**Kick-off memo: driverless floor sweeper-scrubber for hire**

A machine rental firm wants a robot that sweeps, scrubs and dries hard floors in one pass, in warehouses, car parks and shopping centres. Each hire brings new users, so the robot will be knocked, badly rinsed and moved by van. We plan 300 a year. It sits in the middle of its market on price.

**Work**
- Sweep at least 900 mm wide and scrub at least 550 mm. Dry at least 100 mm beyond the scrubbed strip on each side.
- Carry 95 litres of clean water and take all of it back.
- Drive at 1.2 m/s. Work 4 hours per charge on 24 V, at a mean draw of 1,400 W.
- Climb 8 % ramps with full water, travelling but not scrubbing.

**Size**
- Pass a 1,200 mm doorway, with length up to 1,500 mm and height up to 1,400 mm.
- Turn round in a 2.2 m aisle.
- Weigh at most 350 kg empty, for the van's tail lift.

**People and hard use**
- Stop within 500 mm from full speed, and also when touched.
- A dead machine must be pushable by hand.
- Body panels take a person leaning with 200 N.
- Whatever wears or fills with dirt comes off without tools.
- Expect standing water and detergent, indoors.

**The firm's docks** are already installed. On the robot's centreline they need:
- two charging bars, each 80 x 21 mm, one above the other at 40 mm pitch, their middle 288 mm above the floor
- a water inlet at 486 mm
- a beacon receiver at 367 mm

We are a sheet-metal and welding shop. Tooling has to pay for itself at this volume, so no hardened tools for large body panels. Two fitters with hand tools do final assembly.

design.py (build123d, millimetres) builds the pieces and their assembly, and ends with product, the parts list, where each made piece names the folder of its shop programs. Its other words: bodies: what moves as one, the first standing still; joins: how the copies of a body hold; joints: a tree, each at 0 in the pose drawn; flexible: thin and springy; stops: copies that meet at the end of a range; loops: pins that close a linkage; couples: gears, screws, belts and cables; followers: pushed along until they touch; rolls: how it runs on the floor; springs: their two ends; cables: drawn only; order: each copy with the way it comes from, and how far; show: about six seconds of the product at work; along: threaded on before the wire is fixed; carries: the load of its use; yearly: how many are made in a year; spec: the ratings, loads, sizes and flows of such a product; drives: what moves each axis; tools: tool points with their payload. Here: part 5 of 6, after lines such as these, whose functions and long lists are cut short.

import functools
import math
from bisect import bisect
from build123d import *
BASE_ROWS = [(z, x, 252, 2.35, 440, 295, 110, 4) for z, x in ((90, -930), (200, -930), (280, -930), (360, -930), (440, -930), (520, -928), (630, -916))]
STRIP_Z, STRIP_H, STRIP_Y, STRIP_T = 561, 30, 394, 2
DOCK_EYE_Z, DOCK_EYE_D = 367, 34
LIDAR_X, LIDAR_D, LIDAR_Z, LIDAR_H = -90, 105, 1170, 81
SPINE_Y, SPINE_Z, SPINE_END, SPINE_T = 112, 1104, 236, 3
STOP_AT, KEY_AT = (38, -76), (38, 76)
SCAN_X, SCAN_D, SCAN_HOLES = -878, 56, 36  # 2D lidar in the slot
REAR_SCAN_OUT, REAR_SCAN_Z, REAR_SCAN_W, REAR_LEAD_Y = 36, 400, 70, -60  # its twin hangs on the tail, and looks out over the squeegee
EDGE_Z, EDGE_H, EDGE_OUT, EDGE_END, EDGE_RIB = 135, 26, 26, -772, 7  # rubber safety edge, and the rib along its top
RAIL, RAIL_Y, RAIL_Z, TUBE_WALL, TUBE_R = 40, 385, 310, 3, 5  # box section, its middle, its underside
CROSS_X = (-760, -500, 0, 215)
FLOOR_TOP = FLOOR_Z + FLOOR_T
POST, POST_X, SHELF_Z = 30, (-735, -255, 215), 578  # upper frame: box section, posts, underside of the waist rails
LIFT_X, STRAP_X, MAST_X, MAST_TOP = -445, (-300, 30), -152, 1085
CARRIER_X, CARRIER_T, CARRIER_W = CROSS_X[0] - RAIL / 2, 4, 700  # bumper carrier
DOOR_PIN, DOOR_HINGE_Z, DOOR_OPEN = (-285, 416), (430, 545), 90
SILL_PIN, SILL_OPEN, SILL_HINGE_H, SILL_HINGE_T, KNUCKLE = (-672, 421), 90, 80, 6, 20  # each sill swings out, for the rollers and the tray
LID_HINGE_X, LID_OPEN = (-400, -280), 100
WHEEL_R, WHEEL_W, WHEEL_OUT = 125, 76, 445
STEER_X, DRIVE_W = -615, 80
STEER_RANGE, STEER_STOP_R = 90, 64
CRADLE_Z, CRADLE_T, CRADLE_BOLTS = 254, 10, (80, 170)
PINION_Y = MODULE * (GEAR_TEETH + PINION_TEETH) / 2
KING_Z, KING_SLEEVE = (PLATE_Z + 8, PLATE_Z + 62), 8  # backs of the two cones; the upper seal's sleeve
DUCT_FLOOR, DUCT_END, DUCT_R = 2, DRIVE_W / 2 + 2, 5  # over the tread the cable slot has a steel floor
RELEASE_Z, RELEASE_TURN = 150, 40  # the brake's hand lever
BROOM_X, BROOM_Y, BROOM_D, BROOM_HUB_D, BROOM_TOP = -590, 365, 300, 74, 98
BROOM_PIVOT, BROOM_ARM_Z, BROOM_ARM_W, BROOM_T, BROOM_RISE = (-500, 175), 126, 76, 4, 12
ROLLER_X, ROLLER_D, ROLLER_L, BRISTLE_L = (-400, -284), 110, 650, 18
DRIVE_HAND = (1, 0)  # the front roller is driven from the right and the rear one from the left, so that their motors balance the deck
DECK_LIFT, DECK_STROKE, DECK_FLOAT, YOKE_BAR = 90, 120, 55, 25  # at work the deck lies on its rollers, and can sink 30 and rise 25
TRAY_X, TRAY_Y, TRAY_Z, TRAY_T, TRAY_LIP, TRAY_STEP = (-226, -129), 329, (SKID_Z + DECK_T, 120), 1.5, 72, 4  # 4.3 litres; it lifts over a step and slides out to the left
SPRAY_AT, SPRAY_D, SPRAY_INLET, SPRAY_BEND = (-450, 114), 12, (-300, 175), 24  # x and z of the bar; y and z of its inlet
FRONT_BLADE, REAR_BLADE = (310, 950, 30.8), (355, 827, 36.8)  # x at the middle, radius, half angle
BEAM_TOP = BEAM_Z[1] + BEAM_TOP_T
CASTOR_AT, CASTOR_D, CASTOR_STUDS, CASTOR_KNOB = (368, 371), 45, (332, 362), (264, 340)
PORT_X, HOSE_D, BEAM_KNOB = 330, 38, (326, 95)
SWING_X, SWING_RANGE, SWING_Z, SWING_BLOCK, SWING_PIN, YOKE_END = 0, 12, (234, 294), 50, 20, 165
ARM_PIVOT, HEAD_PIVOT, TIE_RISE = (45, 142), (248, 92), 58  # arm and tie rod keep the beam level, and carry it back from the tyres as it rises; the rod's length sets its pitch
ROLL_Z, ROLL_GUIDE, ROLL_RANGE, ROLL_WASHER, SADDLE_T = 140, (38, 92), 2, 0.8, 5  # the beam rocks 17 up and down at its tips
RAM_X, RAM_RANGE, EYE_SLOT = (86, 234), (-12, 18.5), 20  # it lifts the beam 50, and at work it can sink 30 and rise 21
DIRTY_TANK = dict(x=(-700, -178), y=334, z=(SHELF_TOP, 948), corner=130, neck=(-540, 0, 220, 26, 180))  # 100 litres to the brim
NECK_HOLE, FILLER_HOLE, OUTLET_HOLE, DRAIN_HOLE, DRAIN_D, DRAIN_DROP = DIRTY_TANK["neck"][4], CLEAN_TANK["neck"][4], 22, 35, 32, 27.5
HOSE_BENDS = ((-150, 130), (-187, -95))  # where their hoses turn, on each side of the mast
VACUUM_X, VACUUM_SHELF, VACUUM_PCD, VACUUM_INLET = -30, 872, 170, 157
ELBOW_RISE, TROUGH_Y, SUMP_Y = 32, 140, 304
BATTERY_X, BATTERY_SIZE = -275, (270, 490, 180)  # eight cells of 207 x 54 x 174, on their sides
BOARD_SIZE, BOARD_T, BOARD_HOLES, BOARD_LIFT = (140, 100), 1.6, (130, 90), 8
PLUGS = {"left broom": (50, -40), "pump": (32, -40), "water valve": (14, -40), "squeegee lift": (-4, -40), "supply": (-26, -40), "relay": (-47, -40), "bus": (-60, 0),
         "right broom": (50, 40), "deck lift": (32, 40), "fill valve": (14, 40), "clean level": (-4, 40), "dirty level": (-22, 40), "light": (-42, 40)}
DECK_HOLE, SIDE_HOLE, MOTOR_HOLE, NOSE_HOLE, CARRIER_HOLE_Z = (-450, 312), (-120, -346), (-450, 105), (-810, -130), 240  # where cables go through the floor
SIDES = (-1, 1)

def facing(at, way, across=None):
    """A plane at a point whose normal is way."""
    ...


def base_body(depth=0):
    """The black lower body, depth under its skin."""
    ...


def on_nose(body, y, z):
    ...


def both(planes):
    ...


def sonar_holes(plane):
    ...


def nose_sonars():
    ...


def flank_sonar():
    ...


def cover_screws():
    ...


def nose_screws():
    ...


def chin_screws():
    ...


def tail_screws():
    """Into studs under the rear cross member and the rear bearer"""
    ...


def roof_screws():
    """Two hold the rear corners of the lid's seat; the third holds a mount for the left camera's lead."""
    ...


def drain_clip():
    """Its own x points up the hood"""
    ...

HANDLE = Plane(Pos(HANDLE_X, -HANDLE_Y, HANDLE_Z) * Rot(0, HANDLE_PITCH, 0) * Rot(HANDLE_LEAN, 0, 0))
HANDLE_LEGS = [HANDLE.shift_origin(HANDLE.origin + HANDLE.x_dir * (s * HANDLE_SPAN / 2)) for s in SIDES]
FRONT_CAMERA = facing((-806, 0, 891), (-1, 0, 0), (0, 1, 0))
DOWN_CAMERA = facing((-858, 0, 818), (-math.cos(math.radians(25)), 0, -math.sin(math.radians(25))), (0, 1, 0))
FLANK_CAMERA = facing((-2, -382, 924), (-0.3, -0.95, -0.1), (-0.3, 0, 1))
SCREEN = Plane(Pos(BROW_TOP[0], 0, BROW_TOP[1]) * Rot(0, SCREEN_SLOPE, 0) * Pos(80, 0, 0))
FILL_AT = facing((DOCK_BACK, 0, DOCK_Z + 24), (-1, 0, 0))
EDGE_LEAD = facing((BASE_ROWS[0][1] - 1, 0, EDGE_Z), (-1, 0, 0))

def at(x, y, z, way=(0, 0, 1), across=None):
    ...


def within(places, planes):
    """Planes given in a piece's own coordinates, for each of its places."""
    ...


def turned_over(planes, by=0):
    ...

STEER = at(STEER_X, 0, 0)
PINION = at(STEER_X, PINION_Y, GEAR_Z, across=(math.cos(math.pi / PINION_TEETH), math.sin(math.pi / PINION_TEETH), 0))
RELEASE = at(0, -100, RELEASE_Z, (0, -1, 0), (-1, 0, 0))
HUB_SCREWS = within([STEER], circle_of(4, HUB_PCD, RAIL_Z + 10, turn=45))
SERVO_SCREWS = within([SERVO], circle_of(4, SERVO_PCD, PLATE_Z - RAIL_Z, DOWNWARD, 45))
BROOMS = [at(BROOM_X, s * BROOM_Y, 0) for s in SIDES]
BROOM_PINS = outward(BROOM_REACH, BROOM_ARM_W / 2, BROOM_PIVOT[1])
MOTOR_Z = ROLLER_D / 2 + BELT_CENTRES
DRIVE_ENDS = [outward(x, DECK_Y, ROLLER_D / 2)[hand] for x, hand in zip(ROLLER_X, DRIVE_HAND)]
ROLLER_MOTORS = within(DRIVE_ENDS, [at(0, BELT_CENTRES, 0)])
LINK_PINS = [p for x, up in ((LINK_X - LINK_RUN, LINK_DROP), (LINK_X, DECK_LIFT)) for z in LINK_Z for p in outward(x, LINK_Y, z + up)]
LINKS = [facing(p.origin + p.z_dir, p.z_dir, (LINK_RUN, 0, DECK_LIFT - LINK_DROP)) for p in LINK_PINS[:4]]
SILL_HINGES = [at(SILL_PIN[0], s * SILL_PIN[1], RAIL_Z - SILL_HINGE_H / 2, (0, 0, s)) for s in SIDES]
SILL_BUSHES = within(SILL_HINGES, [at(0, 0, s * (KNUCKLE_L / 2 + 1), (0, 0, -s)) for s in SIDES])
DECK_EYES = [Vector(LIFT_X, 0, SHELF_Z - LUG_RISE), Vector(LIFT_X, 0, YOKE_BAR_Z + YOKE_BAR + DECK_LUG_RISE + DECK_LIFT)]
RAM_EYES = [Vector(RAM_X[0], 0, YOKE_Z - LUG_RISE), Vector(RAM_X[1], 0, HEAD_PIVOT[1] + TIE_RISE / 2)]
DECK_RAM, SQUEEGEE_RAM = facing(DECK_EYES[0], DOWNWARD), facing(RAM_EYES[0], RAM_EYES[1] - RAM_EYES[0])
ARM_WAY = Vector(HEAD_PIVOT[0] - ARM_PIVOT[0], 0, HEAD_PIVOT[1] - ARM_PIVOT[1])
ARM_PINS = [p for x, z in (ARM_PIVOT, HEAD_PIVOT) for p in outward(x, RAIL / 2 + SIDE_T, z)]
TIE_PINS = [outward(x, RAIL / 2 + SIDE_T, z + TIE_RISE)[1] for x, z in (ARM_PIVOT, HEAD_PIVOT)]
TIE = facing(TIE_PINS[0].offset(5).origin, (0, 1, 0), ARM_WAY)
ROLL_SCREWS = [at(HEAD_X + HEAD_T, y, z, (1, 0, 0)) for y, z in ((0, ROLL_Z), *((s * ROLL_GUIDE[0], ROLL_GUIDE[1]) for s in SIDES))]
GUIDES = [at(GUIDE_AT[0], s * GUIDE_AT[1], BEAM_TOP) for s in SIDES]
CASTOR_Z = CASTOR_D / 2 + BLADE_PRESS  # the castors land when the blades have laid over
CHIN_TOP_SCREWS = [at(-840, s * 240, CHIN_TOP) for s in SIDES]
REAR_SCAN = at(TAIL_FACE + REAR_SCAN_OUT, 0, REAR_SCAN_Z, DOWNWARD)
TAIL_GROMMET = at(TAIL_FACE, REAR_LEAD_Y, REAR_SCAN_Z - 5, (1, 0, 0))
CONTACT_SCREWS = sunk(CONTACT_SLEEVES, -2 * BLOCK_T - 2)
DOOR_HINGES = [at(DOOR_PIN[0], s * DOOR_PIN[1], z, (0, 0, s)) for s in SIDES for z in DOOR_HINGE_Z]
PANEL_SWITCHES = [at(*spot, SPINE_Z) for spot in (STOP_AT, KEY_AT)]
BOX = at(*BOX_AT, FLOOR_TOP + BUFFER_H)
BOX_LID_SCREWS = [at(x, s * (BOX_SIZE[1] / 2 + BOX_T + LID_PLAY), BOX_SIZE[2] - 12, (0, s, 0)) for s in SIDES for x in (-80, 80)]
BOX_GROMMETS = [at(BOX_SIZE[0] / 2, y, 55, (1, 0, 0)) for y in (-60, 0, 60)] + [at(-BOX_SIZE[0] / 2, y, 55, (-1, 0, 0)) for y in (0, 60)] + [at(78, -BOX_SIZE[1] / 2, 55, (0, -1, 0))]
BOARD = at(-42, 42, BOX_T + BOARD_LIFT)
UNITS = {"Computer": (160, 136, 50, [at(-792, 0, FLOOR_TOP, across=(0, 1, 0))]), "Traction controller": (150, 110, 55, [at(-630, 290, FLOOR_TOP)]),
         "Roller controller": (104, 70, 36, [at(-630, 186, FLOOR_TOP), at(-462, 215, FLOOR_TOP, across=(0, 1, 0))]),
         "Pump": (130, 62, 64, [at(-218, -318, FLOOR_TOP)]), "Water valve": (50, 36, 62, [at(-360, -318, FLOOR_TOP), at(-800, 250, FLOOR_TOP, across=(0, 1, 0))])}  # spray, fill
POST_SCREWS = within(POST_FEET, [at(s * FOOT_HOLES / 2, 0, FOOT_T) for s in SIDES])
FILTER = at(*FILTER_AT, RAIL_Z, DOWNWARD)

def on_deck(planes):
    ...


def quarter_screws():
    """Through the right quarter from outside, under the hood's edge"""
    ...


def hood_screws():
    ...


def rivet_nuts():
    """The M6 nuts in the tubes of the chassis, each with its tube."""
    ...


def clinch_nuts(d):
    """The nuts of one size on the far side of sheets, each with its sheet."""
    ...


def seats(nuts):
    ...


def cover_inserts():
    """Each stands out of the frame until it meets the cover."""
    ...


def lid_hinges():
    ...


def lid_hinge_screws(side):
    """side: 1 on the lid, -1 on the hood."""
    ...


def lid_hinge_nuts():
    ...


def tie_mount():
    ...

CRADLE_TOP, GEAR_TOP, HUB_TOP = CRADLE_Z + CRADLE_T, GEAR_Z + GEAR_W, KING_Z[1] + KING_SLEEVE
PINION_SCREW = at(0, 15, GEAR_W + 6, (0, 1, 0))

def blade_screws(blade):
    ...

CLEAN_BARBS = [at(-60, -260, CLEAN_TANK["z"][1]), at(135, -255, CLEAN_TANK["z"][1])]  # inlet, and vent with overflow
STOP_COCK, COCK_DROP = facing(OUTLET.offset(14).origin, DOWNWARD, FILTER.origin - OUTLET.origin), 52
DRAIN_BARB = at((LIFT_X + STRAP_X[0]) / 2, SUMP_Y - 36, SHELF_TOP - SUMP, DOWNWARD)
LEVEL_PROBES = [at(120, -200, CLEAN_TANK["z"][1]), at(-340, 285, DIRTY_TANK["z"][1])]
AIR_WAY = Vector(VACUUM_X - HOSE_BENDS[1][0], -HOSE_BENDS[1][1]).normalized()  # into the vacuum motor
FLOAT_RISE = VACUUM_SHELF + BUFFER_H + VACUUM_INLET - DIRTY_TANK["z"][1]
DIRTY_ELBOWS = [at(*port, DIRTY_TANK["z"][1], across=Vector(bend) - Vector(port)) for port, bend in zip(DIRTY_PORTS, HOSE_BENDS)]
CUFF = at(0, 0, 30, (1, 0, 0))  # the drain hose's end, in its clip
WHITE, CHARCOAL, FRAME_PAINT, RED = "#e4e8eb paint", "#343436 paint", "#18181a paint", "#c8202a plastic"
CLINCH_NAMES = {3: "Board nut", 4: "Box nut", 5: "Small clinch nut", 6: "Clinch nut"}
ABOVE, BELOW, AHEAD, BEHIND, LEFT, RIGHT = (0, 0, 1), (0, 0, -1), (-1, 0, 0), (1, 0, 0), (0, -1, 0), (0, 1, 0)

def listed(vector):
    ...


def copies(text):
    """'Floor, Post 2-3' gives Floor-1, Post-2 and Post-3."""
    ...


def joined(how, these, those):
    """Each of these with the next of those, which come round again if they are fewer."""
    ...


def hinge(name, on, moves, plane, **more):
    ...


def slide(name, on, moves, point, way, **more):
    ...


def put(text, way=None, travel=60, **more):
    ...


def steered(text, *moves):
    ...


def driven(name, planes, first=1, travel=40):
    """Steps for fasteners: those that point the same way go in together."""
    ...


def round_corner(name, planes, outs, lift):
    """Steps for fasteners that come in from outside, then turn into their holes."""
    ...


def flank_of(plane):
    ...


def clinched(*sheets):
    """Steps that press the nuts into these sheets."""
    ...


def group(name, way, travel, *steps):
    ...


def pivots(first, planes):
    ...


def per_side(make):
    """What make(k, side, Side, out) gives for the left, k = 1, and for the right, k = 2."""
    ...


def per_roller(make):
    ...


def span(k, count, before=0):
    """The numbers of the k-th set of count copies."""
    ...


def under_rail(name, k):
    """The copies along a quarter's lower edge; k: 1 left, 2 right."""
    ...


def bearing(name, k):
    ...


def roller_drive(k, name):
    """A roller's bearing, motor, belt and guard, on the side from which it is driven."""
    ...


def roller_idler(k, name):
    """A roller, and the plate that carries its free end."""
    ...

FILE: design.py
JOINS = [
    # MIG welds of the chassis; the stainless lugs take 309L wire
    *per_side(lambda k, side, Side, out: joined("weld", f"Front cross member, Cross member 1-2, Rear cross member, Floor, Axle hanger {k}, Broom hanger {k}, Sill hinge {k}, Sill stop {k}", f"Side rail {k}")
              + joined("weld", f"Post {k}, Post {k + 2}, Bearer 1-5", f"Waist rail {k}")
              + joined("weld", f"Hinge tab {span(k, 2)}, Post foot {k}, Post foot {k + 2}", f"Door post {k}")),
    *joined("weld", "Post 1-4, Front cross member, Cross member 1-2, Rear cross member", "Floor"), *joined("weld", "Steering plate, Link hanger 1-2", "Front cross member"),
    *joined("weld", "Steering plate, Link hanger 1-2, Broom hanger 1-2", "Cross member 1"), *joined("weld", "Swing plate, Axle hanger 1-2", "Cross member 2"),
    *joined("weld", "Mast, Lug 1-2", "Bearer 4, Bearer 2, Bearer 2"), *joined("weld", "Nose stud 1-2", "Post 1-2"), *joined("weld", "Chin tab 1-2", "Bumper carrier"),
    *joined("weld", "Link hanger 1-2", "Bumper stay"), *joined("weld", "Tail stud 1-2", "Rear cross member"), *joined("weld", "Tail stud 3-4", "Bearer 5"),
    *joined("weld", "Swing block, Swing cheek 1-2, Lug 3-4", "Swing tube"), *joined("weld", "Left liner, Right liner, Sill knuckle 1-2", "Sill bar 1-2"),
    # TIG welds of deck and squeegee
    *joined("weld", "Drive side, Idler side, Tray shelf, Deck horn 1-2, Spray bar", "Deck housing"), *joined("weld", "Deck horn 1-2, Deck lug 1-2", "Lifting bar"),
    *joined("weld", "Spray bar, Tray shelf, Tray shelf", "Drive side, Drive side, Idler side"), *joined("rests", "Tray", "Tray shelf"),
    *joined("weld", "Front wall, Rear wall, Suction port", "Beam top"), *joined("weld", "Head cheek 1-2, Head lug 1-2", "Head plate"),
    # spin welds of the tanks, and what plugs into them
    *joined("weld", "Water barb 1-2, Outlet boss", "Clean tank"), *joined("weld", "Drain barb", "Dirty tank"),
    *joined("clamp", "Drain cuff", "Drain clip"), *joined("tie", "Clean strap, Dirty strap", "Clean tank, Dirty tank"),  # the ratchets lash the tanks down
    *joined("press", "Probe seal 1, Filler cap", "Clean tank"), *joined("press", "Probe seal 2, Port seal 1-2, Hatch seal", "Dirty tank"),
    *joined("press", "Clean probe, Dirty probe, Strainer elbow, Float elbow", "Probe seal 1-2, Port seal 1-2"),
    # a rivet nut is upset behind the tube's wall, a clinch nut draws the sheet into its groove, an insert is melted in
    *([f"Rivet nut-{k + 1}", tube, "crimp"] for k, (tube, _) in enumerate(rivet_nuts())), *joined("crimp", "Small rivet nut 1-3", "Swing tube, Rear cross member, Rear cross member"),
    *([f"{name}-{k + 1}", sheet, "press"] for d, name in CLINCH_NAMES.items() for k, (sheet, _) in enumerate(clinch_nuts(d))),
    *joined("press", "Tray nut", "Tray"), *([f"Cover insert-{k + 1}", "Left frame-1" if p.origin.Y < 0 else "Right frame-1", "press"] for k, p in enumerate(cover_inserts())),
    *joined("press", "Bearing cup 1-2, Spindle seal 1-2", "Steering hub"),
    *joined("press", "Wheel bearing outer ring 1-4", "Wheel centre 1, Wheel centre 1-2, Wheel centre 2"), *joined("press", "Wheel cap 1-2", "Wheel centre 1-2"), *joined("snap", "Cap plug 1-2", "Wheel cap 1-2"),
    *joined("press", "Link bush 1-8", "Deck link 1-4"), *joined("press", "Link bush 9-12", "Sill knuckle 1, Sill knuckle 1-2, Sill knuckle 2"),
    *joined("press", "Swing bush 1-2", "Swing block"), *joined("press", "Idler dowel 1-2", "Idler side"), *joined("press", "Idler dowel 3-4", "Drive side"),
    *joined("press", "Cross pin 1-4", "Drive shaft 1-2, Idler shaft 1-2"), *joined("press", "Spray plug", "Spray bar"), *joined("press", "Castor dowel 1-2", "Beam top"),
    # methacrylate bonds of the shells, made on the frame so that the glue line takes up its scatter; sensors and screen sit on adhesive gaskets, and can be cut free
    *joined("glue", "Left liner, Right liner", "Left sill, Right sill"), *joined("glue", "Side bracket 1-8", "Left quarter, Right quarter"), *joined("glue", "Side bracket 9-10", "Left quarter"),
    *joined("glue", "Door magnet 1-4", "Side bracket 11-12, Sill stop 1-2"),
    *joined("glue", "Side bracket 13-14, Light diffuser, Dock cup, Docking eye, Contact backing, Sonar 1-4", "Nose"), *joined("glue", "Box gasket", "Box lid"),
    *joined("glue", "Left slot trim, Right slot trim", "Left sill, Right sill"), *joined("glue", "Safety edge, Light tape", "Chin, Light diffuser"),
    *joined("glue", "Door hinge 1, Door hinge 3, Door hinge 2, Door hinge 4, Door strike 1-2", "Left door, Right door"),
    *joined("glue", "Front hood bracket 1-2, Rear hood bracket 1-2, Nose panel, Left frame, Right frame, Left handle block, Right handle block, Lid rest, Neck seal, Turret", "Hood"), *joined("glue", "Lid grip", "Lid"),
    *joined("glue", "Sonar 5-6", "Left cover, Right cover"), *joined("glue", "Camera 1-4", "Nose panel, Nose panel, Left cover, Right cover"), *joined("glue", "Screen", "Turret")]

JOINTS = [
    hinge("steer", "frame", "steering", at(STEER_X, 0, KING_Z[0]), range=[-STEER_RANGE, STEER_RANGE]),
    hinge("steering pinion", "frame", "steering pinion", PINION),
    hinge("traction", "steering", "drive wheel", at(STEER_X, 0, WHEEL_R, LEFT)),
    hinge("brake release", "steering", "brake lever", turned_over(within([STEER], [RELEASE]))[0], range=[0, RELEASE_TURN], holds_by=copies("Drive motor, Brake lever")),
    *per_side(lambda k, side, Side, out: [
        hinge(f"{side} wheel", "frame", f"{side} wheel", at(0, out[1] * (WHEEL_OUT - WHEEL_W / 2), WHEEL_R, LEFT)),
        # one turn back of the height screw tilts the broom 2.3 degrees: its front bristles press 10 mm and its rear ones lift
        hinge(f"{side} broom float", "frame", f"{side} broom arm", at(BROOM_PIVOT[0], out[1] * BROOM_Y, BROOM_PIVOT[1], RIGHT), range=[0, BROOM_RISE]),
        hinge(f"{side} broom", f"{side} broom arm", f"{side} broom", at(BROOM_X, out[1] * BROOM_Y, BROOM_ARM_Z, (0, 0, out[1]))),
        hinge(f"{side} lower link", "frame", f"{side} lower link", LINKS[k - 1]),
        hinge(f"{side} upper link", "frame", f"{side} upper link", LINKS[k + 1]),
        hinge(f"{side} sill", "frame", f"{side} sill", SILL_HINGES[k - 1], range=[0, SILL_OPEN], holds_by=copies(f"Door magnet {k + 2}, Sill bar {k}")),
        hinge(f"{side} door", "frame", f"{side} door", turned_over(DOOR_HINGES)[2 * k - 2], range=[0, DOOR_OPEN], holds_by=copies(f"Door magnet {k}, Door strike {k}"))]),
    hinge("deck actuator eye", "frame", "deck actuator", facing(DECK_EYES[0], LEFT)),
    # the rollers land after 90 mm; the rod runs on to its end, and its pin then floats in the lugs' slots, so that the deck's own 27 kg press the bristles as they wear
    slide("deck lift", "deck actuator", "deck rod", DECK_EYES[1], BELOW, range=[0, DECK_STROKE]),
    hinge("deck float pin", "deck rod", "deck float pin", facing(DECK_EYES[1], LEFT)),
    slide("deck float", "deck float pin", "deck", DECK_EYES[1], ABOVE, range=[0, DECK_FLOAT]),
    *per_roller(lambda k, name: [hinge(name, "deck", name, on_deck(DRIVE_ENDS)[k - 1]), hinge(f"{name} rotor", "deck", f"{name} rotor", on_deck(ROLLER_MOTORS)[k - 1])]),
    hinge("squeegee swing", "frame", "swing yoke", at(SWING_X, 0, SWING_Z[0]), range=[-SWING_RANGE, SWING_RANGE]),
    hinge("squeegee arm", "swing yoke", "squeegee arm", at(ARM_PIVOT[0], 0, ARM_PIVOT[1], LEFT)),
    hinge("squeegee head", "squeegee arm", "squeegee head", at(HEAD_PIVOT[0], 0, HEAD_PIVOT[1], LEFT)),
    hinge("tie rod", "swing yoke", "tie rod", TIE),
    hinge("squeegee roll", "squeegee head", "squeegee", ROLL_SCREWS[0], range=[-ROLL_RANGE, ROLL_RANGE], after={"squeegee lift": RAM_RANGE[1]}, holds_by="load"),  # the floor sets it
    hinge("squeegee actuator eye", "swing yoke", "squeegee actuator", facing(RAM_EYES[0], LEFT)),
    # the blades land at 0; the rod runs on to its end, and the head's pin then floats in the rod's slot, so that the beam lies on its castors by its own weight
    slide("squeegee lift", "squeegee actuator", "squeegee rod", RAM_EYES[1], -SQUEEGEE_RAM.z_dir, range=list(RAM_RANGE)),
    {**slide("squeegee float", "squeegee rod", "squeegee float pin", RAM_EYES[1], -SQUEEGEE_RAM.z_dir, about=list(LEFT), range={"slide": [0, EYE_SLOT]}), "type": "turn-slide"},
    *per_side(lambda k, side, Side, out: [hinge(f"{side} guide roller", "squeegee", f"{side} guide roller", GUIDES[k - 1]),
                                          hinge(f"{side} castor", "squeegee", f"{side} castor", at(CASTOR_AT[0], out[1] * CASTOR_AT[1], CASTOR_Z, LEFT))]),
    # the lid asks 3.5 N m when level and 1.2 when open; its two hinges hold 5
    hinge("lid", "frame", "lid", facing(lid_hinges()[0].offset(7).origin, -lid_hinges()[0].y_dir), range=[0, LID_OPEN], holds_by=copies("Fixed leaf, Moving leaf")),
    hinge("key", "frame", "key", PANEL_SWITCHES[1], range=[0, 90], holds_by=copies("Key switch, Key switch barrel")),
    hinge("stop cock", "frame", "stop cock", STOP_COCK, range=[0, 90], holds_by=copies("Stop cock, Stop cock lever")),
    slide("stop button", "frame", "stop button", PANEL_SWITCHES[0].origin, BELOW, range=[0, 4], holds_by=copies("Stop button, Stop button head"))]

LOOPS = [*({"between": [link, "deck"], "at": listed(pin.origin), "axis": list(LEFT)} for link, pin in zip(("left lower link", "right lower link", "left upper link", "right upper link"), LINK_PINS[4:])),
         {"between": ["tie rod", "squeegee head"], "at": listed(TIE_PINS[1].origin), "axis": list(LEFT)},
         {"between": ["squeegee float pin", "squeegee head"], "at": listed(RAM_EYES[1]), "axis": list(LEFT)}]

DRIVES = [
    {"joint": "steer", "by": copies("Steering servo, Steering servo shaft"), "rated": 100, "peak": 160, "speed": 90, "brake": False},  # 0.64 N m x 50 x 4, less losses
    {"joint": "traction", "by": copies("Drive motor, Drive wheel"), "rated": 65, "peak": 150, "speed": 560, "brake": True},  # 2.5 N m x 30; 1.2 m/s
    *per_side(lambda k, side, Side, out: [{"joint": f"{side} broom", "by": copies(f"Broom motor {k}, Broom motor shaft {k}"), "rated": 4, "peak": 8, "speed": 600, "brake": False}]),
    *per_roller(lambda k, name: [{"joint": name, "by": copies(f"Roller motor {k}, Roller motor shaft {k}"), "rated": 3.6, "peak": 8, "speed": 6000, "brake": False}]),  # 1.53 N m x 2.5, less losses
    *({"joint": f"{name.lower()} lift", "by": copies(f"{name} actuator, {name} actuator rod"), "rated": 1500, "peak": 1500, "speed": 10, "brake": True} for name in ("Deck", "Squeegee"))]

# Screws in metal threads, set screws and plain nuts are set with medium threadlocker, except hand knobs, the blades' thumb screws and the contacts' screws.
ORDER = [
    # the welded chassis
    put("Side rail 1"), put("Front cross member, Cross member 1-2, Rear cross member", RIGHT), put("Side rail 2", RIGHT), put("Axle hanger 1-2", BELOW),
    put("Steering plate, Link hanger 1-2, Broom hanger 1-2, Swing plate, Sill hinge 1-2, Sill stop 1-2", BELOW), put("Bumper stay", AHEAD),
    *group("floor", ABOVE, 60, put("Floor"), *clinched("Floor-1")), put("Post 1-4", ABOVE),
    put("Nose stud 1", LEFT), put("Nose stud 2", RIGHT), put("Waist rail 1-2", ABOVE), put("Bearer 1-5", ABOVE), put("Mast", ABOVE), put("Lug 1-2, Tail stud 1-4", BELOW),
    *round_corner("Rivet nut", seats(rivet_nuts()), [flank_of(p) if "rail" in tube else BEHIND if p.z_dir.Z < -0.5 else listed(p.z_dir) for tube, p in rivet_nuts()], 20),
    put("Small rivet nut 2-3", BELOW), put("Floor grommet 1-4, Small grommet 1", ABOVE, 15),
    # steering and wheels
    *group("steering hub", ABOVE, 70, put("Steering hub"), put("Bearing cup 1", BELOW, 30), put("Bearing cup 2", ABOVE, 30), put("Bearing cone 1", BELOW, 30), put("Spindle seal 1", BELOW, 30)),
    *driven("Hub screw", HUB_SCREWS, travel=120),
    put("Steering servo, Steering servo shaft", ABOVE, 320), *driven("Servo screw", SERVO_SCREWS), put("Steering pinion", BELOW), *driven("Pinion set screw", within([PINION], [PINION_SCREW]), travel=70),
    put("Stop screw 2-5", BELOW),
    *group("drive", BELOW, 130, put("Drive motor, Drive wheel, Brake lever, Brake switch"), put("Cradle", ABOVE), put("Drive bolt 1-4", ABOVE), put("Spindle", ABOVE), put("Steering gear", ABOVE, 120),
           put("Gear screw 1-6, Stop screw 1", ABOVE)),
    put("Bearing cone 2", ABOVE), put("Seal sleeve", ABOVE), put("Spindle seal 2", ABOVE), put("Spindle nut", ABOVE),  # the cones slide on, and the nut sets their play
    *per_side(lambda k, side, Side, out: [
        put(f"Stub axle {k}", out), put(f"Axle nut {k}", -Vector(out)),
        *group(f"{side} wheel", out, 90, put(f"Wheel centre {k}, Wheel tread {k}"), put(bearing("Wheel", 2 * k - 1), -Vector(out)), put(f"Wheel spacer {k}", out), put(bearing("Wheel", 2 * k), out)),
        put(f"Axle nut {k + 2}", out), put(f"Cap ring {k}", out), put(f"Wheel cap {k}", out), put(f"Cap plug {k}", out)]),
    # brooms
    *per_side(lambda k, side, Side, out: group(f"{side} broom drive", BELOW, 200, put(f"Broom arm {k}"), put(f"Broom motor {k}, Broom motor shaft {k}", ABOVE), put(f"Broom motor screw {span(k, 4)}", BELOW),
                                               put(f"Broom hub {k}", BELOW), put(f"Broom set screw {k}", BEHIND, 12))),
    *pivots(1, within(BROOMS, BROOM_PINS)[:2]), *pivots(3, within(BROOMS, BROOM_PINS)[2:]),
    *per_side(lambda k, side, Side, out: group(f"{side} height screw", BEHIND, 25, put(f"Height screw {k}"), put(f"Height nut {k}", AHEAD, 20))),
    # the squeegee's yoke
    *group("yoke", BELOW, 200, put("Swing tube"), put("Swing block", AHEAD), put("Swing cheek 1", LEFT), put("Swing cheek 2", RIGHT), put("Lug 3-4", BELOW),
           put("Swing bush 1", BELOW), put("Swing bush 2", ABOVE), put("Small rivet nut 1", ABOVE), put("Post washer 1", ABOVE),
           put("Centring spring 1", ABOVE), put("Centring spring 2", ABOVE), put("Spring post 1", ABOVE)),
    put("Swing pin", BELOW, 90), put("Post washer 2-3", BEHIND), put("Spring post 2-3", BELOW),
    # the deck
    *group("deck", BELOW, 360, put("Deck housing"), put("Spray bar", BELOW, 200), put("Tray shelf", BELOW), put("Drive side", RIGHT), put("Idler side", LEFT), put("Deck horn 1-2", ABOVE), put("Lifting bar", ABOVE),
           put("Deck lug 1-2", ABOVE), put("Spray plug", RIGHT), put("Idler dowel 1-2", LEFT), put("Idler dowel 3-4", RIGHT), *per_roller(roller_drive),
           put("Deck actuator, Deck actuator rod", ABOVE), put("Eye pin 2", LEFT, 45), put("Eye nut 2", RIGHT, 15)),
    *(step for k, link in enumerate(LINKS) for step in group(f"link {k + 1} set", link.z_dir, 30, put(f"Deck link {k + 1}"), put(f"Link bush {k + 1}, Link bush {k + 5}", -link.z_dir, 15))),
    *pivots(5, LINK_PINS), put("Eye pin 1", LEFT, 45), put("Eye nut 1", RIGHT, 15),
    # the squeegee's linkage
    put("Squeegee actuator, Squeegee actuator rod", BELOW), put("Eye pin 3", LEFT), put("Eye nut 3", RIGHT, 30), put("Squeegee arm", BELOW),
    *group("head", BEHIND, 100, put("Head plate"), put("Head cheek 1-2, Head lug 1-2", AHEAD)), put("Eye pin 4", LEFT), put("Eye nut 4", RIGHT, 30),
    put("Tie rod", RIGHT), *driven("Pivot screw", ARM_PINS + TIE_PINS, 13, 30),
    *(steered(f"Pivot nut {13 + k}", listed(p.z_dir * -10), *moves) for k, (p, moves) in enumerate(zip(ARM_PINS + TIE_PINS, 2 * [[(-70, 0, 0)]] + 2 * [[listed(-1.3 * ARM_WAY)]] + [[(-70, 0, 0)], [(0, 0, 60), (80, 0, 0)]]))),
    put("Roll washer 1-3", BEHIND), put("Beam saddle", BEHIND), put("Roll screw 1-3", BEHIND),
    # electrics, water and air
    put("Battery", RIGHT, 750), put("Battery screw 1-4", ABOVE),
    *per_side(lambda k, side, Side, out: group(f"{side} post", out, 100, put(f"Door post {k}"), put(f"Post foot {k}", BELOW), put(f"Post foot {k + 2}", ABOVE), put(f"Hinge tab {span(k, 2)}", out))),
    *(steered(f"Post screw {k + 1}", listed(p.z_dir * 22), (p.origin.X - POST_X[1], 0, 0), listed(Vector(flank_of(p)) * 100)) for k, p in enumerate(POST_SCREWS)),
    put("Computer, Traction controller, Roller controller 1-2, Pump, Water valve 1-2", ABOVE, 30), *(put(f"Unit screw {span(k, 2)}", ABOVE, 70) for k in range(1, 8)), put("Buffer 4-7", ABOVE),
    {"group": "box", "steps": [put("Electrical box"), *clinched("Electrical box-1"), *driven("Grommet", BOX_GROMMETS, travel=10), put("Main fuse, Contactor, Power relay, Charge diode, Converter, Safety relay, Board post 1-4", ABOVE, 120),
           put("Box screw 1-12, Control board", ABOVE, 120), put("Board screw 1-4", ABOVE), put("Fuse block", LEFT), put("Box screw 13-14", LEFT)]},
    steered("@box", (0, 0, 5), (10, 0, 0), (0, -330, 0)),
    put("Buffer screw 4-7", ABOVE, 130), *group("box lid", ABOVE, 30, put("Box lid"), put("Box gasket", BELOW)), *driven("Box screw", BOX_LID_SCREWS, 15, 12),
    *group("clean tank", ABOVE, 520, put("Clean tank"), put("Water barb 1-2, Probe seal 1", ABOVE), put("Outlet boss", BELOW), put("Clean probe", ABOVE, 480)),
    put("Stop cock, Stop cock lever", BELOW), put("Water filter", BELOW), put("Filter screw 1-2", BELOW),
    *group("dirty tank", ABOVE, 100, put("Dirty tank"), put("Drain barb", BELOW), put("Port seal 1-2, Probe seal 2", ABOVE), put("Dirty probe", ABOVE, 210), put("Tank hatch, Hatch seal", ABOVE)),
    put("Strainer elbow, Strainer basket", ABOVE, 140), put("Float elbow, Float cage", ABOVE, 140), put("Clean strap, Dirty strap", ABOVE, 520), put("Strap screw 1-4", ABOVE),
    *group("shelf", BEHIND, 60, put("Vacuum shelf"), *clinched("Vacuum shelf-1")), put("Lidar bracket", BEHIND), put("Mast screw 1-4", BEHIND), put("Lidar, Lidar window", ABOVE), put("Lidar screw 1-2", BELOW), put("Buffer 1-3", ABOVE), put("Vacuum motor", BEHIND, 200), put("Buffer screw 1-3", ABOVE),
    # shells
    *group("bumper", AHEAD, 150, put("Bumper carrier"), put("Chin tab 1-2", BELOW), *clinched("Bumper carrier-1", "Chin tab-1", "Chin tab-2"),
           put("Small grommet 2", AHEAD, 15), put("Chin", ABOVE, 220), *driven("Chin screw", chin_screws() + CHIN_TOP_SCREWS), put("Safety edge", AHEAD, 200),
           put("Scanner", ABOVE), put("Scanner screw 1-2", BELOW)),
    put("Carrier screw 1-8", AHEAD),
    *group("nose", AHEAD, 250, put("Nose"), put("Dock cup, Docking eye, Light tape", AHEAD, 200), put("Light diffuser", AHEAD, 200), put("Fill coupling", AHEAD, 90), put("Coupling nut, Contact backing, Side bracket 13-14", BEHIND),
           put("Contact block", AHEAD), put("Contact 1-2", AHEAD), put("Contact sleeve 1-4", BEHIND), put("Contact washer 1-4", BEHIND), put("Contact screw 1-4", BEHIND),
           *(put(f"Sonar {k + 1}, Sonar can {span(k + 1, 2)}", p.z_dir) for k, p in enumerate(nose_sonars()))),
    *driven("Nose screw", nose_screws()), put("Bracket screw 15-16", ABOVE),
    # the front roller and the tray go in from the left and the rear roller from the right, as they do for the operator once the sills are swung open
    *per_roller(roller_idler),
    {"group": "tray", "steps": [put("Tray"), put("Tray nut", RIGHT, 10), put("Tray knob", LEFT)]}, steered("@tray", (0, 0, TRAY_STEP + 1), (0, -800, 0)),
    *per_side(lambda k, side, Side, out: [
        put(f"Door magnet {k + 2}", out),
        *group(f"{side} sill", out, 100, put(f"Sill bar {k}"), put(f"Sill knuckle {k}", AHEAD), put(f"{Side} liner", out), *driven("Link bush", turned_over(SILL_BUSHES[2 * k - 2:2 * k]), 7 + 2 * k, 15),
               put(f"{Side} sill", out), put(f"{Side} slot trim", AHEAD, 80), put(f"Flap {k}", -Vector(out)), put(f"Flap strip {k}", -Vector(out)), put(f"Flap knob {span(k, 3)}", -Vector(out))),
        put(f"Sill pin {k}", ABOVE, 160), steered(f"Sill nut {k}", (0, 0, -14), (40, 0, 0), (0, 0, -150))]),
    *per_side(lambda k, side, Side, out: [
        put(f"Door hinge {span(k, 2)}", out), *driven("Door pin", DOOR_HINGES[2 * k - 2:2 * k], 2 * k - 1, 20),
        *group(f"{side} catch", ABOVE, 80, put(f"Side bracket {10 + k}"), put(f"Door magnet {k}", out))]),
    *group("left quarter", LEFT, 100, put("Left quarter"), put(under_rail("Side bracket", 1) + ", Side bracket 9-10", RIGHT)), put(under_rail("Bracket screw", 1), BELOW, 120),
    put("Quarter bracket 1-2", ABOVE), put("Bracket screw 9-14", ABOVE, 120),
    *group("hood", ABOVE, 700, put("Hood"), put("Nose panel", BEHIND, 100), *driven("Camera", turned_over([FRONT_CAMERA, DOWN_CAMERA])), put("Left frame", RIGHT), put("Right frame", LEFT),
           put("Lid rest", BELOW), put("Neck seal", ABOVE), put("Front hood bracket 1", RIGHT), put("Front hood bracket 2", LEFT), put("Rear hood bracket 1-2", AHEAD),
           *driven("Roof screw", roof_screws()), *driven("Tie mount", [tie_mount()]), *driven("Roof nut", turned_over(roof_screws()), travel=15),
           put("Drain clip", drain_clip().z_dir), put("Clip screw", drain_clip().z_dir), put("Clip nut", -drain_clip().z_dir, 20),
           *per_side(lambda k, side, Side, out: [put(f"{Side} handle block", -both([HANDLE])[k - 1].z_dir), put(f"Handle {k}", both([HANDLE])[k - 1].z_dir)]),
           *driven("Handle washer", turned_over(both(HANDLE_LEGS))), *driven("Handle screw", turned_over(both(HANDLE_LEGS))),
           *group("lid", ABOVE, 100, put("Lid"), put("Lid grip", ABOVE)), *(put(f"Fixed leaf {k}, Moving leaf {k}", lid_hinges()[0].z_dir) for k in (1, 2)),
           *driven("Hinge screw", lid_hinge_screws(-1) + lid_hinge_screws(1)), *driven("Hinge nut", lid_hinge_nuts(), travel=15)),
    *driven("Hood screw", hood_screws(), travel=120),
    *group("turret", ABOVE, 200, put("Turret"), put("Screen", SCREEN.z_dir), put("Stop button, Stop button head", ABOVE), put("Key switch, Key switch barrel", ABOVE), put("Panel nut 1-2", BELOW)),
    *driven("Cover insert", cover_inserts()),
    *per_side(lambda k, side, Side, out: group(f"{side} cover", out, 100, put(f"{Side} cover"), put(f"Camera {k + 2}", -both([FLANK_CAMERA])[k - 1].z_dir),
                                               put(f"Sonar {k + 4}, Sonar can {span(k + 4, 2)}", both([flank_sonar()])[k - 1].z_dir))),
    *driven("Cover screw", both(cover_screws())),
    *per_side(lambda k, side, Side, out: group(f"{side} door", out, 100, put(f"{Side} door"), put(f"Door strike {k}", -Vector(out)))),
    *group("tail", BEHIND, 120, put("Tail"), put("Small grommet 3", BEHIND, 15), put("Scanner bracket", BEHIND), put("Scanner bolt 1-2", AHEAD), put("Scanner nut 1-2", BEHIND, 20),
           put("Scanner 2", BELOW), put("Scanner screw 3-4", ABOVE)),
    *driven("Tail screw", tail_screws()),
    # the right quarter is the last shell on, and the only one off for a change of battery
    *group("right quarter", RIGHT, 100, put("Right quarter"), put(under_rail("Side bracket", 2), LEFT)), put(under_rail("Bracket screw", 2), BELOW, 120), *driven("Quarter screw", quarter_screws()),
    put("Filler cap", ABOVE), put("Drain cuff", drain_clip().x_dir, 80),
    *group("beam", BEHIND, 200, put("Beam top"), put("Front wall, Rear wall", BELOW), put("Suction port", ABOVE), put("Castor dowel 1-2", ABOVE), put("Front blade, Rear blade", BELOW), put("Front band, Rear band", BELOW),
           *driven("Blade screw", blade_screws(FRONT_BLADE) + blade_screws(REAR_BLADE), travel=15), put("Guide roller 1-2", ABOVE), put("Guide pin 1-2", ABOVE), put("Guide nut 1-2", BELOW),
           put("Castor bracket 1-2", ABOVE), put("Castor knob 1-2", ABOVE),
           *per_side(lambda k, side, Side, out: group(f"{side} castor", BELOW, 60, put(f"Castor fork {k}, Castor wheel {k}"), put(f"Setting nut {span(k, 2)}", ABOVE))),
           put("Castor nut 1, Castor nut 3", ABOVE), put("Castor nut 2, Castor nut 4", ABOVE)),
    put("Beam knob 1-2", ABOVE),
    put("Broom 1, Bristles 1", BELOW), put("Broom 2, Bristles 2", BELOW), put("Broom knob 1-6", BELOW)]


# ---------------------------------------------------------------- cables and hoses
LANE_Y, LANE_Z, RISER_X, REAR_X = 352, 558, -176.5, 262  # beside the tanks, over the battery, in the dirty tank's troughs, behind the floor
DOWNCOMER_X, BOX_LANE_X, DROP_Y = -748, -565, 62  # ahead of the dirty tank; between contactor and safety relay; down the wheel drive's cheeks
COMPUTER_TOP, DUCT_Z, TUBE_D, SUCTION_D = FLOOR_TOP + UNITS["Computer"][2], CRADLE_Z + DUCT_FLOOR + 3.5, 16, HOSE_D + 6
BLACK_WIRE, RED_WIRE, CLEAR_HOSE, GREY_HOSE = "black rubber", "#b3261e rubber", "#c9d6da plastic", "#3a3c3e rubber"


def lead(d, *way, finish=BLACK_WIRE):
    """A cable along a line of corners, each rounded to over three diameters. A body's name holds for the corners after it."""
    body, corners = "frame", []
    for item in way:
        body = item if isinstance(item, str) else body
        corners += [] if isinstance(item, str) else [(body, Vector(item))]
    ways = [(b - a).normalized() for (_, a), (_, b) in zip(corners, corners[1:])]
    through = [(*corners[0], ways[0])]
    for (body, corner), before, after in zip(corners[1:], ways, ways[1:]):
        run = 3.15 * d * math.tan(math.radians(before.get_angle(after)) / 2)
        through += [(body, corner - before * run, before), (body, corner + after * run, after)] if run > 1 else [(body, corner, after)]
    return {"d": d, "finish": finish, "through": [[body, listed(point), listed(heading)] for body, point, heading in through + [(*corners[-1], ways[-1])]]}


def out_of(plane, start, run):
    """Two corners along a plane's normal, or against it."""
    return plane.offset(start).origin, plane.offset(start + math.copysign(run, start)).origin


def plug(name, z):
    spot = within([BOX], within([BOARD], [at(*PLUGS[name], BOARD_T)]))[0].origin
    return spot, (spot.X, spot.Y, z)


def grommet(k, y, z, x=None):
    """A corner in line with the k-th grommet's bore, y and z off its middle."""
    spot = within([BOX], BOX_GROMMETS)[k].origin
    return x or spot.X, spot.Y + y, spot.Z + z


def leftward(name, y, z, x):
    """From a plug round the contactor, and out through the first grommet as far as x."""
    level = grommet(0, y, z)[2]
    return *plug(name, level), (BOX_LANE_X + y / 2, -250, level), grommet(0, y, z, BOX_LANE_X + y / 2), grommet(0, y, z, x)


def rightward(name, y, z, x):
    """From a plug over the relays, and out through the third grommet as far as x."""
    return *plug(name, grommet(2, y, z)[2]), grommet(2, y, z, -510), grommet(2, y, z, x)


def riser(start, y, z, top):
    """From a corner up to the level z, over the battery, and up a trough of the dirty tank."""
    return (*start[:2], z), (RISER_X - 110, y, z), (RISER_X, y, z), (RISER_X, y, top)


def sensor_leads(k, side, Side, out):
    s, front, corner, flank = out[1], nose_sonars()[2 * k - 2], nose_sonars()[2 * k - 1], both([flank_sonar()])[k - 1]
    barrel, ahead = sonar_holes(corner)[0].offset(-14).origin, Vector(0, 0, s).cross(corner.z_dir)
    tied = [tie_mount().from_local_coords((x, 10, 9.5)) for x in (30, -30) if k == 1]
    return [lead(4, *out_of(sonar_holes(front)[0], -20, 30), (-840, s * 50, 470), (-840, s * 50, COMPUTER_TOP)),
            lead(4, barrel + ahead * 10, barrel + ahead * 34, (-825, s * 64, 470), (-825, s * 64, COMPUTER_TOP)),
            lead(4, *out_of(sonar_holes(flank)[0], -20, 48), (sonar_holes(flank)[0].origin.X, s * (LANE_Y + 9), LANE_Z + 8), (-690, s * (LANE_Y + 9), LANE_Z + 8), (-785, s * 60, LANE_Z + 8), (-785, s * 60, COMPUTER_TOP)),
            lead(5, *out_of(both([FLANK_CAMERA])[k - 1], -24.6, 24), *tied, (-195, s * LANE_Y, 880), (-195, s * LANE_Y, LANE_Z), (-680, s * LANE_Y, LANE_Z), (-765, s * 60, LANE_Z), (-765, s * 60, COMPUTER_TOP))]


def spindle_way(x, y, level):
    """Down the hollow spindle, where steering only twists a lead, to the floor of the cradle's duct."""
    return (STEER_X + x, y, level), "steering", (STEER_X + x, y, DUCT_Z)


def spindle_lead(x, y, side, level, finish):
    """From the traction controller over the servo, through spindle and duct, and down a cheek into the motor."""
    top, lane = FLOOR_TOP + UNITS["Traction controller"][2], STEER_X + 1.2 * x
    return lead(7, (lane, 270 + 1.6 * y, top), (lane, 270 + 1.6 * y, level), *spindle_way(x, y, level), (lane, side * DROP_Y, DUCT_Z), (lane, side * DROP_Y, WHEEL_R + 70), finish=finish)


def tail_way(off, level):
    """From the rear 2D lidar through the tail's grommet, and behind the clean tank to its left side."""
    x, y, z = REAR_SCAN.origin.X - off, REAR_LEAD_Y + off, TAIL_GROMMET.origin.Z
    return (x, -SCAN_D / 2, z), (x, y, z), (CROSS_X[3] - off, y, z), (CROSS_X[3] - off, 9 - LANE_Y, level)


def roller_lead(k, off, *start):
    """From a controller through the floor, and in a flat loop, which pays out the deck's drop, to the motor's end."""
    hole, x, s, z = (MOTOR_HOLE[0] + off, MOTOR_HOLE[1] + off), ROLLER_X[k], SIDES[DRIVE_HAND[k]], MOTOR_Z + DECK_LIFT
    return lead(9, *start, (*hole, 382), (*hole, z + 22 + off), (x + 70, 60, z + 22 + off), "deck", (x + 70, s * 140, z), (x, s * 140, z), (x, s * 195, z))

# Supply: the battery, 25.6 V 230 Ah, gives 200 A, and 400 A for 10 s, through 35 mm2 leads and the 175 A main fuse. All loads at their ratings take 129 A, and all peaks together 262 A.
# Ahead of the contactor, so that they work with the drives off:
#   docking contacts, 50 A: 60 A fuse, 10 mm2; an ideal diode lets the charge in, with the key off too, and keeps the contacts dead
#   converter, 5 A: 10 A fuse; the key's second contact turns it on. Its 12 V rail, 10 A, feeds the computer, and through it lidars, cameras, sonars, docking eye and screen
#   safety relay, its switches and the contactor's coil: 2 A fuse, 0.75 mm2
# Behind the contactor, which the safety relay drops at every stop:
#   traction controller, 39 A, 120 A peak: 80 A fuse, two 16 mm2 leads; three 10 mm2 leads to the motor, and one cable to its brake and encoder
#   two roller controllers, 20 A each, 40 A peak: a 40 A fuse and 2 x 6 mm2 each; 9 mm cables with Hall cores to the motors
#   steering servo, 8 A, 20 A peak, with its own driver and encoder: 20 A fuse, 2 x 2.5 mm2
#   vacuum motor, 23 A: 30 A fuse, power relay, 2 x 4 mm2
#   control board, 14 A: 15 A fuse; MOSFET outputs, each with its own fuse on the board: brooms (3 A each, with a shunt) 5 A, pump 2.5 A, both valves, relay coil and light 0.5 A each;
#   H bridges to the two actuators, which limit them to 3.2 A; level probe inputs, with a 0.2 A fuse. The fill valve shuts when the clean tank is full, and whenever the board is off
# Stop circuit: stop button, key, safety edge, both 2D lidars and the brake lever's switch go to the safety relay, all but the key on two channels that it compares. When any opens, it drops the contactor,
# whose mirror contact it watches, and opens the traction controller's safe torque off, which also feeds the brake: travel both ways, steering, brooms and rollers stop, and the brake falls in.
# Nothing starts with the brake lever lifted or the edge pressed. After a field alone the robot starts again when that has been clear for 2 s; after any other stop the key resets it.
# The safety relay chooses the fields by the speed and direction that it reads from the wheel's encoder, and stops the robot if it goes faster:
#   forward to 1.2 m/s: 600 ahead; the full machine stops in 430
#   at rest, turning on the spot and either way to 0.3 m/s: 150 round the nose, and unless it is going forward 250 behind the squeegee, over its whole width; it stops in 45
#   to 0.1 m/s, and only while the docking eye sees the dock's beacon: the same with the dock's outline cut out; it stops in 10. The dock's head reaches over the safety edge, which stays live
# The CAN bus goes from the computer to the control board and the traction controller, and on in the drives' feeds.
# One loom brings the fused branches back from the fuse block; each branch is drawn on from where it leaves that loom
# Each hose has a worm-drive clip at both ends, but on the squeegee's port a toggle clamp with its lever to the rear, and cables are tied to the frame every 200 mm and beside each grommet; clips and ties are not drawn
CABLES = [
    # battery and the inside of the box
    lead(12, (-366, -BATTERY_SIZE[1] / 2, 431), grommet(0, -7, 7, -366), grommet(0, -7, 7, -495), (-520, -310, 405), finish=RED_WIRE),
    lead(12, (-392, -BATTERY_SIZE[1] / 2, 417), grommet(0, 7, -7, -392), grommet(0, 7, -7, -492), (-520, -276, 417)),
    lead(12, (-592, -305, 400), (-592, -262, 400), (-550, -262, 400), finish=RED_WIRE),
    lead(12, (-529, -276, 431), (-529, -408, 431), (-596, -386, 428), finish=RED_WIRE), lead(8, (-545, -318, 405), (-530, -336, 418), (-530, -392, 418), (-566, -382, 410), finish=RED_WIRE),
    lead(16, (-514, -276, 420), (-514, -416, 420), (-640, -388, 402)),
    lead(6, (-605, -312, 390), (-633, -312, 390)), lead(6, (-515, -232, 400), (-515, -217, 400), finish=RED_WIRE),
    lead(8, (-508, -160, 401), (-508, -160, 437), (-508, -232, 437), finish=RED_WIRE),
    lead(6, *plug("supply", 404), (-600, -245, 404), (-550, -245, 404)),
    lead(4, (-644, -254, 385), (-550, -254, 385)), lead(4, (-660, -268, 385), (-660, -272, 385)),
    lead(4, *plug("relay", 398), (-600, -205, 398), (-540, -205, 398)),
    # charging
    lead(8, CONTACT_SCREWS[3].offset(2.2).origin, (-890, CONTACT_SCREWS[3].origin.Y, 308), (-890, -168, 335), grommet(4, 6, -7, -890), grommet(4, 6, -7, -560), (-535, -162, 401), finish=RED_WIRE),
    lead(8, CONTACT_SCREWS[0].offset(2.2).origin, (-885, CONTACT_SCREWS[0].origin.Y, 268), (-886, -185, 310), (-886, -185, 431), grommet(3, 7, 7, -800), grommet(3, 7, 7, -690), (-550, -240, 436)),
    # traction and steering
    *(lead(9, grommet(1, y, z, -494), grommet(1, y, z, x), (x, -240, top), (lane, -60, top), (lane, 290 + y, top), (lane, 290 + y, 385), (-555, 290 + y, 385), finish=colour)
      for y, z, x, top, lane, colour in ((-10, 4, -425, 520, -510, RED_WIRE), (0, 10, -436, 510, -520, BLACK_WIRE))),
    *(spindle_lead(x, y, 1, 520, RED_WIRE) for x, y in ((-6.2, 0), (6.2, 0))), spindle_lead(0, 5, 1, 513, RED_WIRE), spindle_lead(0, -5, -1, 527, BLACK_WIRE),
    lead(7, (-530, -232, 428), grommet(1, 10, 4, -500), grommet(1, 10, 4, -448), (-448, -222, 494), (-540, -90, 494), (-540, PINION_Y, 460), (STEER_X + 30, PINION_Y, 460)),
    # rollers
    lead(11, grommet(1, -5, -9, -494), grommet(1, -5, -9, -424), (-424, -100, 372), (-484, -40, 372), (-484, 163, 372)),
    lead(11, (-520, -232, 420), grommet(1, 7, -8, -490), grommet(1, 7, -8, -438), (-438, -110, 372), (-530, -45, 372), (-530, 205, 372), (-578, 205, 372)),
    roller_lead(0, -6, (-578, 165, 382), (-530, 130, 386)), roller_lead(1, 6, (MOTOR_HOLE[0] + 6, 163, 382)),
    # brooms, actuators, pump and valves
    lead(6, *leftward("left broom", -9, -6, DECK_HOLE[0] - 8), (DECK_HOLE[0] - 11, -307, 375), (DECK_HOLE[0] - 11, -307, 290), (-530, -300, 280), "left broom arm", (BROOM_X, -300, 245), (BROOM_X, 28.5 - BROOM_Y, 245)),
    lead(6, *rightward("right broom", 9, -3, -452), (-452, -100, 398), (-504, -45, 398), (-504, 265, 398), (DECK_HOLE[0] - 8, 305, 398), (DECK_HOLE[0] - 8, 305, 290), (-530, 300, 280),
         "right broom arm", (BROOM_X, 300, 245), (BROOM_X, BROOM_Y - 28.5, 245)),
    lead(5, *rightward("deck lift", 10, 6, -455), (-455, -162, 524), (LIFT_X, -90, 524), "deck actuator", (LIFT_X, -22, 524)),
    lead(5, *leftward("squeegee lift", 10, 6, -440), (-400, -278, 452), (-170, -278, 452), (*SIDE_HOLE, 430), (*SIDE_HOLE, 325), (-60, -130, 285),
         "swing yoke", (40, -130, 250), "squeegee actuator", *(SQUEEGEE_RAM.from_local_coords((0, y, 30)) for y in (110, 60))),
    lead(5, *leftward("pump", 0, -14, -400), (-330, -280, 405), (-262, -262, 405), (-262, -287, 398)),
    lead(4, *leftward("water valve", -5, -14, -420), (-385, -306, 408)),
    lead(4, *plug("fill valve", 434), grommet(4, -4, 10, -700), grommet(4, -4, 10, -756), (-712, -80, 434), (-712, 200, 434), (-790, 240, 434), (-790, 240, 416)),
    # up between the tanks: vacuum motor, level sensors, stop button, key switch, lidar and screen
    lead(8, (-504, -192, 410), grommet(2, -9, -3, -486), grommet(2, -9, -3, -428), *riser(grommet(2, -9, -3, -428), 17 - TROUGH_Y, LANE_Z + 6, 920), (VACUUM_X, 17 - TROUGH_Y, 920), (VACUUM_X, -44, 920)),
    lead(4, *rightward("clean level", -8, 8, -446), *riser(grommet(2, -8, 8, -446), -15 - TROUGH_Y, LANE_Z + 12, 884), *out_of(LEVEL_PROBES[0], 18, 16)[::-1]),
    lead(4, *rightward("dirty level", 0, 3, -420), *riser(grommet(2, 0, 3, -420), TROUGH_Y + 18, LANE_Z + 12, 990), *out_of(LEVEL_PROBES[1], 18, 24)[::-1]),
    *(lead(5, (-650, -268, 437), grommet(0, 2 + 3 * s, 13, -620), grommet(0, 2 + 3 * s, 13, -452), *riser(grommet(0, 2 + 3 * s, 13, -452), 8 * s, LANE_Z - 6, 985), (-150, s * 90, 1005), (spot[0], s * 92, 1010),
           (*spot, 1030), (*spot, SPINE_Z - 47)) for s, spot in zip(SIDES, (STOP_AT, KEY_AT))),
    lead(7, (-724, 55, 385), (-695, 55, 385), *riser((-695, 55), TROUGH_Y - 10, LANE_Z + 3, 860), (MAST_X, 50, 930), (MAST_X, 45, 1060), (LIDAR_X - 20, 38, 1130), (LIDAR_X - 20, 38, LIDAR_Z)),
    lead(7, (-724, 70, 385), (-695, 70, 385), *riser((-695, 70), TROUGH_Y, LANE_Z + 3, 880), (-110, 105, 880), (100, 105, 880), *out_of(SCREEN.shift_origin(SCREEN.origin + Vector(0, 40, 0)), -24, 60)[::-1]),
    # computer and the front 2D lidar
    lead(6, (-695, -305, 403), (-710, -305, 430), grommet(3, -8, 0, -710), grommet(3, -8, 0, -775), (-775, -130, 390), (-775, -80, 390)),
    lead(5, *plug("bus", 424), grommet(4, -9, 0, -750), (-750, -120, 385), (-750, -80, 385)),
    lead(5, (-740, 80, 385), (-740, 270, 385), (-705, 270, 385)),
    lead(6, (NOSE_HOLE[0] - 8, -80, 380), (NOSE_HOLE[0] - 8, NOSE_HOLE[1], 380), (NOSE_HOLE[0] - 8, NOSE_HOLE[1], 280), (-822, 0, 240), (-822, 0, 178), (SCAN_X + SCAN_D / 2 - 4, 0, 178)),
    # the stop circuit: safety edge; the front 2D lidar's outputs and field inputs; safe torque off, encoder and CAN; brake lever's switch; docking eye; the rear 2D lidar, and its data and supply
    lead(4, (-690, -246, 413), grommet(3, 0, -11, -700), grommet(3, 0, -11, -760), (NOSE_HOLE[0] + 6, NOSE_HOLE[1], 400), (NOSE_HOLE[0] + 6, NOSE_HOLE[1], 290), (NOSE_HOLE[0] + 6, 0, CARRIER_HOLE_Z),
         (CARRIER_X + 20, 0, CARRIER_HOLE_Z), (CARRIER_X + 20, 0, EDGE_Z), EDGE_LEAD.offset(-1).origin),
    lead(4, (-680, -246, 416), grommet(3, 8, -8, -695), grommet(3, 8, -8, -760), (NOSE_HOLE[0], NOSE_HOLE[1] + 9, 404), (NOSE_HOLE[0], NOSE_HOLE[1] + 9, 280), (-814, 8, 240), (-814, 8, 186), (SCAN_X + SCAN_D / 2 - 5, 8, 186)),
    lead(4, (-690, -246, 435), grommet(3, -3, 11, -700), grommet(3, -3, 11, -748), (-748, -110, 445), (-718, -60, 445), (-730, 310, 445), (-730, 310, 385), (-705, 310, 385)),
    lead(3, (-700, -256, 432), grommet(3, -10, 8, -716), grommet(3, -10, 8, -740), (-740, -242, 470), (-740, -100, 470), (-690, -6, 470), *spindle_way(5.6, -6, 470),
         (STEER_X + 8, -48, DUCT_Z), (STEER_X + 8, -DROP_Y, CRADLE_TOP + 3), (STEER_X + 8, -110, CRADLE_TOP + 3), (STEER_X + 15, -108, RELEASE_Z - 15), (STEER_X - 12, -108, RELEASE_Z - 15)),
    lead(4, (-670, -246, 421), grommet(3, 1, -3, -685), grommet(3, 1, -3, -790), (-860, -150, 385), (-880, -8, DOCK_EYE_Z), (BASE_ROWS[0][1] + 26, -8, DOCK_EYE_Z)),
    lead(4, *tail_way(-3, LANE_Z - 22), (-756, 9 - LANE_Y, LANE_Z - 22), (-756, -290, 415), grommet(3, -8, -9, -756), grommet(3, -8, -9, -716), (-700, -252, 415)),
    lead(6, *tail_way(3, LANE_Z - 14), (-770, 9 - LANE_Y, LANE_Z - 14), (-805, -40, LANE_Z - 14), (-805, -40, COMPUTER_TOP)),
    # light and the other sensors
    lead(4, *plug("light", 432), grommet(4, 4, 8, -710), grommet(4, 4, 8, -800), *out_of(on_nose(base_body(), -120, STRIP_Z), -1.4, 50)[::-1]),
    lead(4, (BASE_ROWS[0][1] + 26, 0, DOCK_EYE_Z), (-860, 0, DOCK_EYE_Z)),
    lead(5, *out_of(FRONT_CAMERA, -24.6, 30), (DOWNCOMER_X, 30, 800), (DOWNCOMER_X, 30, COMPUTER_TOP)),
    lead(5, *out_of(DOWN_CAMERA, -24.6, 36), (DOWNCOMER_X - 40, 30, 780), (DOWNCOMER_X - 40, 30, COMPUTER_TOP)),
    *per_side(sensor_leads),
    # clean water: coupling, fill valve, tank, stop cock, filter, pump, valve, spray bar; no hose runs over the electrical box
    lead(TUBE_D, *out_of(FILL_AT, -30, 96), (-732, 130, 470), (-800, 170, 400), (-800, 225, 400), finish=CLEAR_HOSE),
    lead(TUBE_D, (-800, 275, 400), (-800, 330, 400), (-790, 330, 545), (-440, -TROUGH_Y, 550), (RISER_X, -TROUGH_Y, LANE_Z - 4), (RISER_X, -TROUGH_Y, 940), *out_of(CLEAN_BARBS[0], 28, 62)[::-1], finish=CLEAR_HOSE),
    lead(TUBE_D, *out_of(CLEAN_BARBS[1], 28, 52), (225, -270, 930), (250, -270, 560), (250, -190, 460), (250, -190, RAIL_Z), finish=CLEAR_HOSE),  # vent and overflow
    lead(TUBE_D, STOP_COCK.from_local_coords((30, 0, COCK_DROP)), STOP_COCK.from_local_coords((STOP_COCK.to_local_coords(FILTER.origin).X - 24, 0, COCK_DROP)), finish=CLEAR_HOSE),
    lead(TUBE_D, FILTER.from_local_coords((3, -24, 24)), (255, -256, 286), (255, -250, 396), (255, -LANE_Y, 400), (-90, -LANE_Y, 400), (-153, -322, 392), finish=CLEAR_HOSE),
    lead(TUBE_D, (-283, -318, 392), (-335, -318, 392), finish=CLEAR_HOSE),
    lead(TUBE_D, (-385, -320, 400), (DECK_HOLE[0], -320, 400), (DECK_HOLE[0], -320, 292), (-342, -308, 292), "deck", (-342, -120, 305), (SPRAY_AT[0], -120, 318),
         *((SPRAY_AT[0], SPRAY_INLET[0], SPRAY_INLET[1] + DECK_LIFT + up) for up in (60, 0)), finish=CLEAR_HOSE),
    # dirty water and air: squeegee, tank, vacuum motor, exhaust, drain
    lead(SUCTION_D, "squeegee", (PORT_X, 0, BEAM_TOP + 40), (PORT_X, 0, BEAM_TOP + 140), "frame", (REAR_X, 0, 330), (REAR_X, 0, 410), (REAR_X, HOSE_BENDS[0][1], 630), (REAR_X - 30, HOSE_BENDS[0][1], 780),
         *((x, HOSE_BENDS[0][1], DIRTY_TANK["z"][1] + ELBOW_RISE) for x in (REAR_X - 30, HOSE_BENDS[0][0])), DIRTY_ELBOWS[0].from_local_coords((50, 0, ELBOW_RISE)), finish=GREY_HOSE),
    lead(SUCTION_D, DIRTY_ELBOWS[1].from_local_coords((50, 0, FLOAT_RISE)), (*HOSE_BENDS[1], DIRTY_TANK["z"][1] + FLOAT_RISE), Vector(VACUUM_X, 0, DIRTY_TANK["z"][1] + FLOAT_RISE) - AIR_WAY * 40, finish=GREY_HOSE),
    lead(SUCTION_D, (VACUUM_X + 90, -50, 975), (REAR_X - 30, -50, 975), (REAR_X - 30, -50, 780), (REAR_X, -120, 640), (REAR_X, -120, RAIL_Z), finish=GREY_HOSE),
    # the drain hose is tied under the bearers until it has passed the battery's way out, and leaves by the tail; its end is clipped above the water's level
    lead(DRAIN_D + 6, *(DRAIN_BARB.from_local_coords((x, 0, DRAIN_DROP)) for x in (30, 88)), *((x, LANE_Y + 5, DRAIN_BARB.origin.Z - DRAIN_DROP) for x in (-170, -80)), (72, LANE_Y + 5, 420), (160, LANE_Y + 5, 420), (335, 300, 420),
         *out_of(within([drain_clip()], [CUFF])[0], -25, 120)[::-1], finish=GREY_HOSE)]

SHOW = [{"move": {"steer": 60, "squeegee lift": RAM_RANGE[1]}, "seconds": 0.8}, {"move": {"steer": -60, "squeegee swing": 8}, "seconds": 1},
        {"move": {"steer": 0, "squeegee swing": 0, "deck lift": DECK_LIFT, "squeegee lift": 0}, "seconds": 1.2},
        {"move": {"traction": 360, "left broom": 1080, "right broom": 1080, "front roller": -2160, "rear roller": -2160}, "seconds": 3, "steady": True}]

product = {
    "name": "Driverless sweeper-scrubber", "yearly": 300,
    "pieces": {
        # chassis
        "Side rail": {"folder": "side_rail", "material": "mild steel S235", "finish": FRAME_PAINT},
        "Front cross member": {"folder": "front_cross_member", "material": "mild steel S235", "finish": FRAME_PAINT},
        "Cross member": {"folder": "cross_member", "material": "mild steel S235", "finish": FRAME_PAINT},
        "Rear cross member": {"folder": "rear_cross_member", "material": "mild steel S235", "finish": FRAME_PAINT},
        "Floor": {"folder": "floor", "material": "mild steel S235", "finish": FRAME_PAINT},
        "Post": {"folder": "post", "material": "mild steel S235", "finish": FRAME_PAINT},
        "Door post": {"folder": "door_post", "material": "mild steel S235", "finish": FRAME_PAINT},
        "Post foot": {"folder": "post_foot", "material": "mild steel S235", "finish": FRAME_PAINT},
        "Post screw": {"bought": "ISO7380 M6x20"},
        "Waist rail": {"folder": "waist_rail", "material": "mild steel S235", "finish": FRAME_PAINT},
        "Bearer": {"folder": "bearer", "material": "mild steel S235", "finish": FRAME_PAINT},
        "Mast": {"folder": "mast", "material": "mild steel S235", "finish": FRAME_PAINT},
        "Axle hanger": {"folder": "axle_hanger", "material": "mild steel S235", "finish": FRAME_PAINT},
        "Steering plate": {"folder": "steering_plate", "material": "mild steel S235", "finish": FRAME_PAINT},
        "Link hanger": {"folder": "link_hanger", "material": "mild steel S235", "finish": FRAME_PAINT},
        "Bumper stay": {"folder": "bumper_stay", "material": "mild steel S235", "finish": FRAME_PAINT},
